**Hand-over after the visit: wafer carrier disk for an older CVD reactor**

The customer runs lamp-heated single-wafer reactors that deposit polysilicon on 200 mm wafers. They need a spare susceptor: the disk that carries one wafer, takes up lamp heat and turns the wafer under the gas. We estimate 600 a year across the installed base. They will pay up to USD 1,500 each.

**It must fit** (sizes from their spare parts)
- Wafer: SEMI M1, notched, 200 ± 0.2 mm across, 0.725 ± 0.02 mm thick, bowed by up to 0.05 mm.
- Support: three upright quartz legs at 120° on a 231 mm circle, with 3 mm round tips. Each leg may stand 1 mm off radially. The legs alone carry, centre and drive the disk.
- Three lift pins on a 180 mm circle, each opposite a leg: 3.5 mm shanks, 90° heads 5.5 mm across. They hang in the disk and must stay clear of the wafer during deposition.
- A fixed ring of 253 mm bore around the disk. The cold gap must stay between 1 and 2 mm all round, and the two may never touch.

**Duty**
- 35 rpm, reached in two seconds.
- Deposition at 650 °C and 107 mbar in hydrogen and silane; cleaning in hydrogen chloride at up to 1,200 °C.
- At least 1,000 runs.

**Targets**
- The robot sets wafers down within 0.25 mm of centre; they must drop in every time.
- During deposition, touch only the outer 3 mm of the wafer's back.
- The wafer's top edge may stand at most 0.2 mm above the surface around it.
- Wafer temperature even within 3 °C.
- A pyrometer reads the disk's underside. Its reading may shift by at most 3 °C as film builds up between cleans.
- Mass up to 400 g, or the heating recipes need retuning.
- Bulk impurities under 10 ppm; no metal in the chamber.

**Design reasoning**

Sizes are those of the bare graphite unless called "coated". The wafer side is drawn downwards: its rim is at height 0 and the back at 4 mm.

## What the reactor asks

The mechanical loads are small. Disk and wafer weigh 0.345 + 0.053 kg, so each leg carries 0.398 × 9.81 / 3 = 1.3 N. Reaching 35 rpm in two seconds takes about 0.005 N m, or 0.016 N at each tip. Heat, purity and fits of a few tenths of a millimetre decide the design.

## Decisions

**1. One graphite disk under a silicon carbide skin.**
- Solid silicon carbide would suit the gas. The same 170 cm³ at 3.15 g/cm³ weighs about 535 g, over the limit, and every feature would need diamond grinding, which works against the price.
- Quartz lets much of the lamp light through and spreads heat poorly.
- Graphite absorbs light, conducts well and cuts easily, but bare it sheds dust and reacts with hot gas. It therefore gets 100 µm of silicon carbide on every face.
- The grade is purified, fine-grain isostatic graphite, whose expansion is close to that of the coat.

**2. 250 mm across, set by the ring.** Coated, the disk measures 250.2 mm, which leaves 1.4 mm a side in the 253 mm bore. Play on the legs moves the centre by up to 0.2 mm, so the gap stays between 1.2 and 1.6 mm. A 251 mm disk could close to 0.7 mm, and a 249 mm disk could open to 2.1 mm.

**3. 4 mm thick, between breakage and mass.** At the centre, under the groove roots, the graphite is 4 − 0.8 − 0.3 = 2.9 mm thick. A 3 mm disk would leave 1.9 mm there and keep only (1.9 / 2.9)² = 43% of the bending strength. A 5 mm disk adds 90 g and reaches about 435 g. At 4 mm the disk weighs 345 g coated.

**4. Three blind radial slots take the legs.**
- At 1,200 °C graphite grows about 0.6 mm at the leg radius, and quartz under 0.1 mm. Round holes with room for this and for 1 mm of leg error would need about 1.5 mm of play each way, and the disk could touch the ring.
- A radial slot frees its tip along the radius and holds it sideways. Three of them fix both centre and angle, and weight does the rest.
- Each slot is 9 × 3.5 mm, or 8.8 × 3.3 mm coated. A 3 mm tip has 0.3 mm of play across and 2.9 mm of travel either way.
- The slots are 2 mm deep and lie outside the pocket, so 2 mm of graphite remains above each tip and no gas passes.
- The floor corner has a 0.2 mm radius to ease stress. The mouth is chamfered 0.3 mm deep to lead the tip in and protect the coat.

**5. A pocket sized for the robot's error.** The largest wafer is 200.2 mm. Robot error of 0.25 mm and leg play of 0.2 mm use 0.45 mm a side. A 201 mm pocket gives only 0.4 mm. Coated at 201.5 mm it gives 0.65 mm, so the graphite is cut to 201.7 mm.

**6. A shallow wall to stop the wafer.**
- The wall is 0.6 mm deep, so the wafer stands about 0.1 mm proud and the wall does not shade its edge from the gas.
- The nose of the wafer's edge then lies about 0.25 mm below the rim. The lip radius is kept to 0.1 mm, or 0.2 mm coated, so the nose, as drawn, meets upright wall and not the curve.

**7. A sloping ledge and a dish keep the wafer's back free.**
- A flat floor would touch the back in random places, print hot spots and let the wafer cling.
- The ledge runs in to 195 mm and falls inward at 1.5°, so only the wafer's edge touches.
- Inside it, a flat parabola drops to 0.8 mm below the rim, about 0.17 mm below the wafer's back. Sag under its own weight takes about 0.02 mm and bow 0.05 mm, which leaves 0.1 mm of gas at the centre.

**8. Lift pins hang in cones.**
- The holes are 4 mm, or 3.8 mm coated, around 3.5 mm shanks.
- Each 90° cone ends 1.6 mm below the rim. Coated, it holds the 5.5 mm head 0.1 mm below the dish surface, and the head closes the hole.
- On the back, a chamfer 0.4 mm deep lets the 0.3 mm grooves run out before they reach the straight bore.

**9. Grooves steady what the pyrometer sees.**
- A smooth back changes its emissivity as film builds up. Light entering a 60° V meets twice the wall area of its opening. A surface of 0.80 then acts like 0.8 / (0.8 + 0.2 × 0.5) = 0.89 inside the groove.
- There are 156 concentric grooves, 0.3 mm deep at 0.65 mm pitch, from 203 mm across almost to the centre. They cover the whole area behind the wafer.
- Grooves side by side would trap more light, but they would leave knife edges that chip their coat. This pitch keeps 0.3 mm flat lands.
- Coated, the grooves are 0.23 mm wide, about a third of the surface, so the gain is modest.

## Making 600 a year

Graphite cannot be moulded to these fits, and 600 disks suit ordinary turning and milling. All cutting is dry, with diamond-coated tools.

1. Saw blanks of 254 × 8 mm from bought isostatic billet. The extra thickness gives the chuck something to hold.
2. Turn the back and the edge. Both rims get 0.5 mm chamfers, the wafer side's in the next step, as sharp graphite chips.
3. Turn rim, pocket, ledge and dish in one chucking, so that they are concentric. The flat back rests in soft jaws.
4. Drill and countersink the pin holes from the wafer side.
5. Mill the slots, hole chamfers and grooves on the back. A pointed 60° cutter makes the grooves; turning them would also work.
6. Wash ultrasonically and dry.
7. Purify in hot chlorine after the last cut. No metal touches the disk afterwards.
8. Coat in two runs, turning the disk over to close the rest marks.
9. Measure from the flat rim and inspect the coat under magnification.

Only the billet is bought in. There are no fasteners or joints.

## Fitting it in the reactor

1. Fit the support and the ring.
2. Lower the disk, pocket up, until all three tips sit in their slots.
3. Drop the lift pins in from above.
4. Level the disk, turn it and check the gap to the ring.
5. Try a transfer with a cold wafer, then clean and season the disk.

## Check against the brief

| Target | Verdict |
|---|---|
| Ring gap 1 to 2 mm cold, no contact | Met: 1.2 to 1.6 mm; about 0.5 mm left at 1,200 °C even if the ring stayed cold |
| Legs carry, centre and drive; 1 mm radial error | Met: 2.9 mm of travel for about 1.8 mm of error, growth and play |
| Pins clear of the wafer | Met: heads about 0.14 mm below its back at worst, with the wafer against the wall |
| Wafer drops in | Not shown: 0.45 mm of error in 0.65 mm a side leaves 0.2 mm, and the lift pins' play takes (3.8 − 3.5) / 2 = 0.15 mm of it. Their lean when raised must be worked out, pin holes or pocket resized if it is too much, and the sway tested |
| Contact in the outer 3 mm only | Met: edge contact, within about 1 mm |
| Top edge at most 0.2 mm proud | Met: about 0.14 mm with the thickest wafer against the wall |
| Mass up to 400 g | Met: 345 g |
| 35 rpm in two seconds | Met: 0.016 N a tip |
| Wafer even within 3 °C | To be tested, once the dish depth is checked by a heat calculation for the lamps |
| Pyrometer shift up to 3 °C | Not shown: the grooves remove only about a sixth of a smooth back's shift. The rest must be worked out from the film and the pyrometer's wavelength, the grooves redrawn if it is over, then tested |
| Gases, 1,200 °C and 1,000 runs | To be tested; the coat's life decides, and its loss per clean must be worked out first |
| Impurities under 10 ppm | To be tested after purifying; the disk has no metal parts |
| USD 1,500 | Not costed; served by graphite, plain cutting and a single piece, but quotes are needed before release |

Open before release:
- The disk is brittle. A push of roughly 55 N on its unsupported centre may crack it, an estimate still to be tested. If the buyer's handling presses harder, the disk must be thicker, for which the 400 g limit leaves only about 0.6 mm.
- The groove roots are sharp, and the coat there is 0.1 / sin 30° = 0.2 mm thick, twice the normal. They need a radius, which isn't in the model yet.
- The wafer's nose clears the lip radius by only about 0.04 mm at worst, and a wafer laid beyond its play hangs on the lip. If the tolerances of depth, coat and wafer edge add up to more, the pocket must be deeper; the buyer must say how a hung wafer is detected.
- One pinhole in the coat ends the disk's life, and it must never be heated in air. We must ask the buyer how often the coat is inspected and whether the reactor blocks such heating.

design.py (build123d, millimetres) builds the pieces and their assembly, and ends with product, the parts list, where each made piece names the folder of its shop programs. Its other words: order: each copy with the way it comes from, and how far; part_of: the larger machine; yearly: how many are made in a year; spec: the ratings, loads, sizes and flows of such a product.

FILE: design.py

from math import radians, tan

from build123d import *


# Disk; all sizes are those of the graphite, before the coat
DISK_D = 250
THICK = 4
EDGE_CHAMFER = 0.5  # on both faces
COAT_UM = 100  # silicon carbide on all faces
MOUTH_ANGLE = 60  # chamfers at the mouths of slots and pin holes, where a sharp edge would chip its coat

# Back: concentric V grooves that raise its emissivity; once coated they are a third of the pitch wide, between flat lands
FIELD_D = 203  # outermost groove
GROOVE_PITCH = 0.65
GROOVES = 156  # on to the centre
GROOVE_ANGLE = 60
GROOVE_DEPTH = 0.3
GROOVE_W = 2 * GROOVE_DEPTH * tan(radians(GROOVE_ANGLE / 2))

# Back: radial slots that centre and drive the disk on the legs of the three-spoke support
# Quartz leg tips, assumed 3 mm, have 0.3 of play in them once coated
SPOKES = 3
SLOT_CIRCLE = 231
SLOT_L = 9
SLOT_W = 3.5
SLOT_DEPTH = 2  # blind
SLOT_FILLET = 0.2  # round the floor
SLOT_CHAMFER = 0.3  # deep; leads the tips in

# Lift pin holes, each opposite a slot, for the reactor's pins, assumed 3.5 mm with heads of 5.5
PIN_CIRCLE = 180
PIN_START = 180 / SPOKES
PIN_HOLE_D = 4
PIN_CHAMFER = GROOVE_DEPTH + 0.1  # deep; the grooves run out in it, clear of the pin
SEAT_ANGLE = 90  # cone for the pin's head, on the wafer side
SEAT_DEPTH = 1.6  # from the rim to the cone's foot: once coated, the head lies 0.1 below the dish
SEAT_D = PIN_HOLE_D + 2 * SEAT_DEPTH * tan(radians(SEAT_ANGLE / 2))  # the cone, carried on to the plane of the rim

# Wafer side: pocket for a SEMI M1 wafer of 200 x 0.725 (wafer pocket 200)
POCKET_D = 201.5 + 2 * COAT_UM / 1000  # 1.5 over the wafer once coated
POCKET_DEPTH = 0.6
LIP_FILLET = 0.1  # small, so that the nose of the wafer's edge meets the upright wall
POCKET_FILLET = 0.2  # at the foot of the wall
LEDGE_D = 195  # inner edge of the ledge that carries the wafer
LEDGE_SLOPE = 1.5  # falls inward, so that only the wafer's edge touches
DISH_DEPTH = 0.8  # at the centre
LEDGE_DEPTH = POCKET_DEPTH + (POCKET_D - LEDGE_D) / 2 * tan(radians(LEDGE_SLOPE))


def make_susceptor():
    with BuildPart() as disk:
        with BuildSketch(Plane.XZ) as section:
            Rectangle(DISK_D / 2, THICK, align=Align.MIN)
            chamfer(section.vertices().group_by(Axis.X)[-1], EDGE_CHAMFER)

            # Wafer pocket: wall, ledge and dish
            with BuildLine():
                Polyline((0, DISH_DEPTH), (0, 0), (POCKET_D / 2, 0), (POCKET_D / 2, POCKET_DEPTH), (LEDGE_D / 2, LEDGE_DEPTH))
                Bezier((0, DISH_DEPTH), (LEDGE_D / 4, DISH_DEPTH), (LEDGE_D / 2, LEDGE_DEPTH))  # a flat parabola
            make_face(mode=Mode.SUBTRACT)
            fillet(section.vertices().sort_by_distance((POCKET_D / 2, 0))[0], LIP_FILLET)
            fillet(section.vertices().sort_by_distance((POCKET_D / 2, POCKET_DEPTH))[0], POCKET_FILLET)

            # Grooves
            with Locations([(FIELD_D / 2 - k * GROOVE_PITCH, THICK) for k in range(GROOVES)]):
                Polygon((-GROOVE_W / 2, 0), (0, -GROOVE_DEPTH), (GROOVE_W / 2, 0), align=None, mode=Mode.SUBTRACT)
        revolve(axis=Axis.Z)

        # Support slots
        with BuildSketch(Plane.XY.offset(THICK)):
            with PolarLocations(SLOT_CIRCLE / 2, SPOKES):
                SlotOverall(SLOT_L, SLOT_W)
        extrude(amount=-SLOT_DEPTH, mode=Mode.SUBTRACT)
        fillet(disk.edges(Select.LAST).group_by(Axis.Z)[0], SLOT_FILLET)
        with BuildSketch(Plane.XY.offset(THICK - SLOT_CHAMFER)):
            with PolarLocations(SLOT_CIRCLE / 2, SPOKES):
                SlotOverall(SLOT_L, SLOT_W)
        extrude(amount=SLOT_CHAMFER, taper=-MOUTH_ANGLE / 2, mode=Mode.SUBTRACT)

        # Lift pin holes: a seat on the wafer side, a chamfer on the back
        mouth_r = PIN_HOLE_D / 2 + PIN_CHAMFER * tan(radians(MOUTH_ANGLE / 2))
        with PolarLocations(PIN_CIRCLE / 2, SPOKES, PIN_START):
            with Locations(Rot(180, 0, 0)):
                CounterSinkHole(PIN_HOLE_D / 2, SEAT_D / 2, counter_sink_angle=SEAT_ANGLE)
            with Locations((0, 0, THICK)):
                CounterSinkHole(PIN_HOLE_D / 2, mouth_r, counter_sink_angle=MOUTH_ANGLE)
    return disk.part


if __name__ == "__main__":
    susceptor = make_susceptor()
    assembly = Compound(children=[
        Location() * susceptor,  # Susceptor-1
    ])

product = {
    "name": "Single-wafer susceptor disk, 200 mm",
    "yearly": 600,  # an estimate for a spare of older reactors
    "part_of": "lamp-heated single-wafer polysilicon CVD reactor",
    "pieces": {"Susceptor": {"folder": "susceptor", "material": "graphite", "finish": "#77777b silicon carbide"}},
    "order": [{"put": ["Susceptor-1"]}],
    "spec": {
        "size": [DISK_D, DISK_D, THICK],  # as drawn; the coat adds 0.2 to each
        "grams": 345,  # as delivered: 310 of graphite and 35 of coat
        "mates": [
            ["Susceptor-1", "wafer pocket 200", [0, 0, POCKET_DEPTH], [0, 0, -1]],
            # To the reactor's own sizes
            *(["Susceptor-1", "support leg slot", [p.position.X, p.position.Y, THICK - SLOT_DEPTH], [0, 0, 1]]
              for p in PolarLocations(SLOT_CIRCLE / 2, SPOKES)),
            *(["Susceptor-1", "lift pin seat", [p.position.X, p.position.Y, SEAT_DEPTH], [0, 0, -1]]
              for p in PolarLocations(PIN_CIRCLE / 2, SPOKES, PIN_START)),
        ],
        "wafer": 200,
        "vacuum": ["Susceptor-1"],  # it lies wholly inside the chamber, and is no wall of it
        "mbar": 107,
        "wetted": ["Susceptor-1"],
        "meets": ["H2", "SiH4", "HCl"],
        "range_c": [20, 1200],  # deposition at 650, etch cleaning up to 1200
        "rpm": 35,  # turned by the reactor's support; an estimate
    },
}
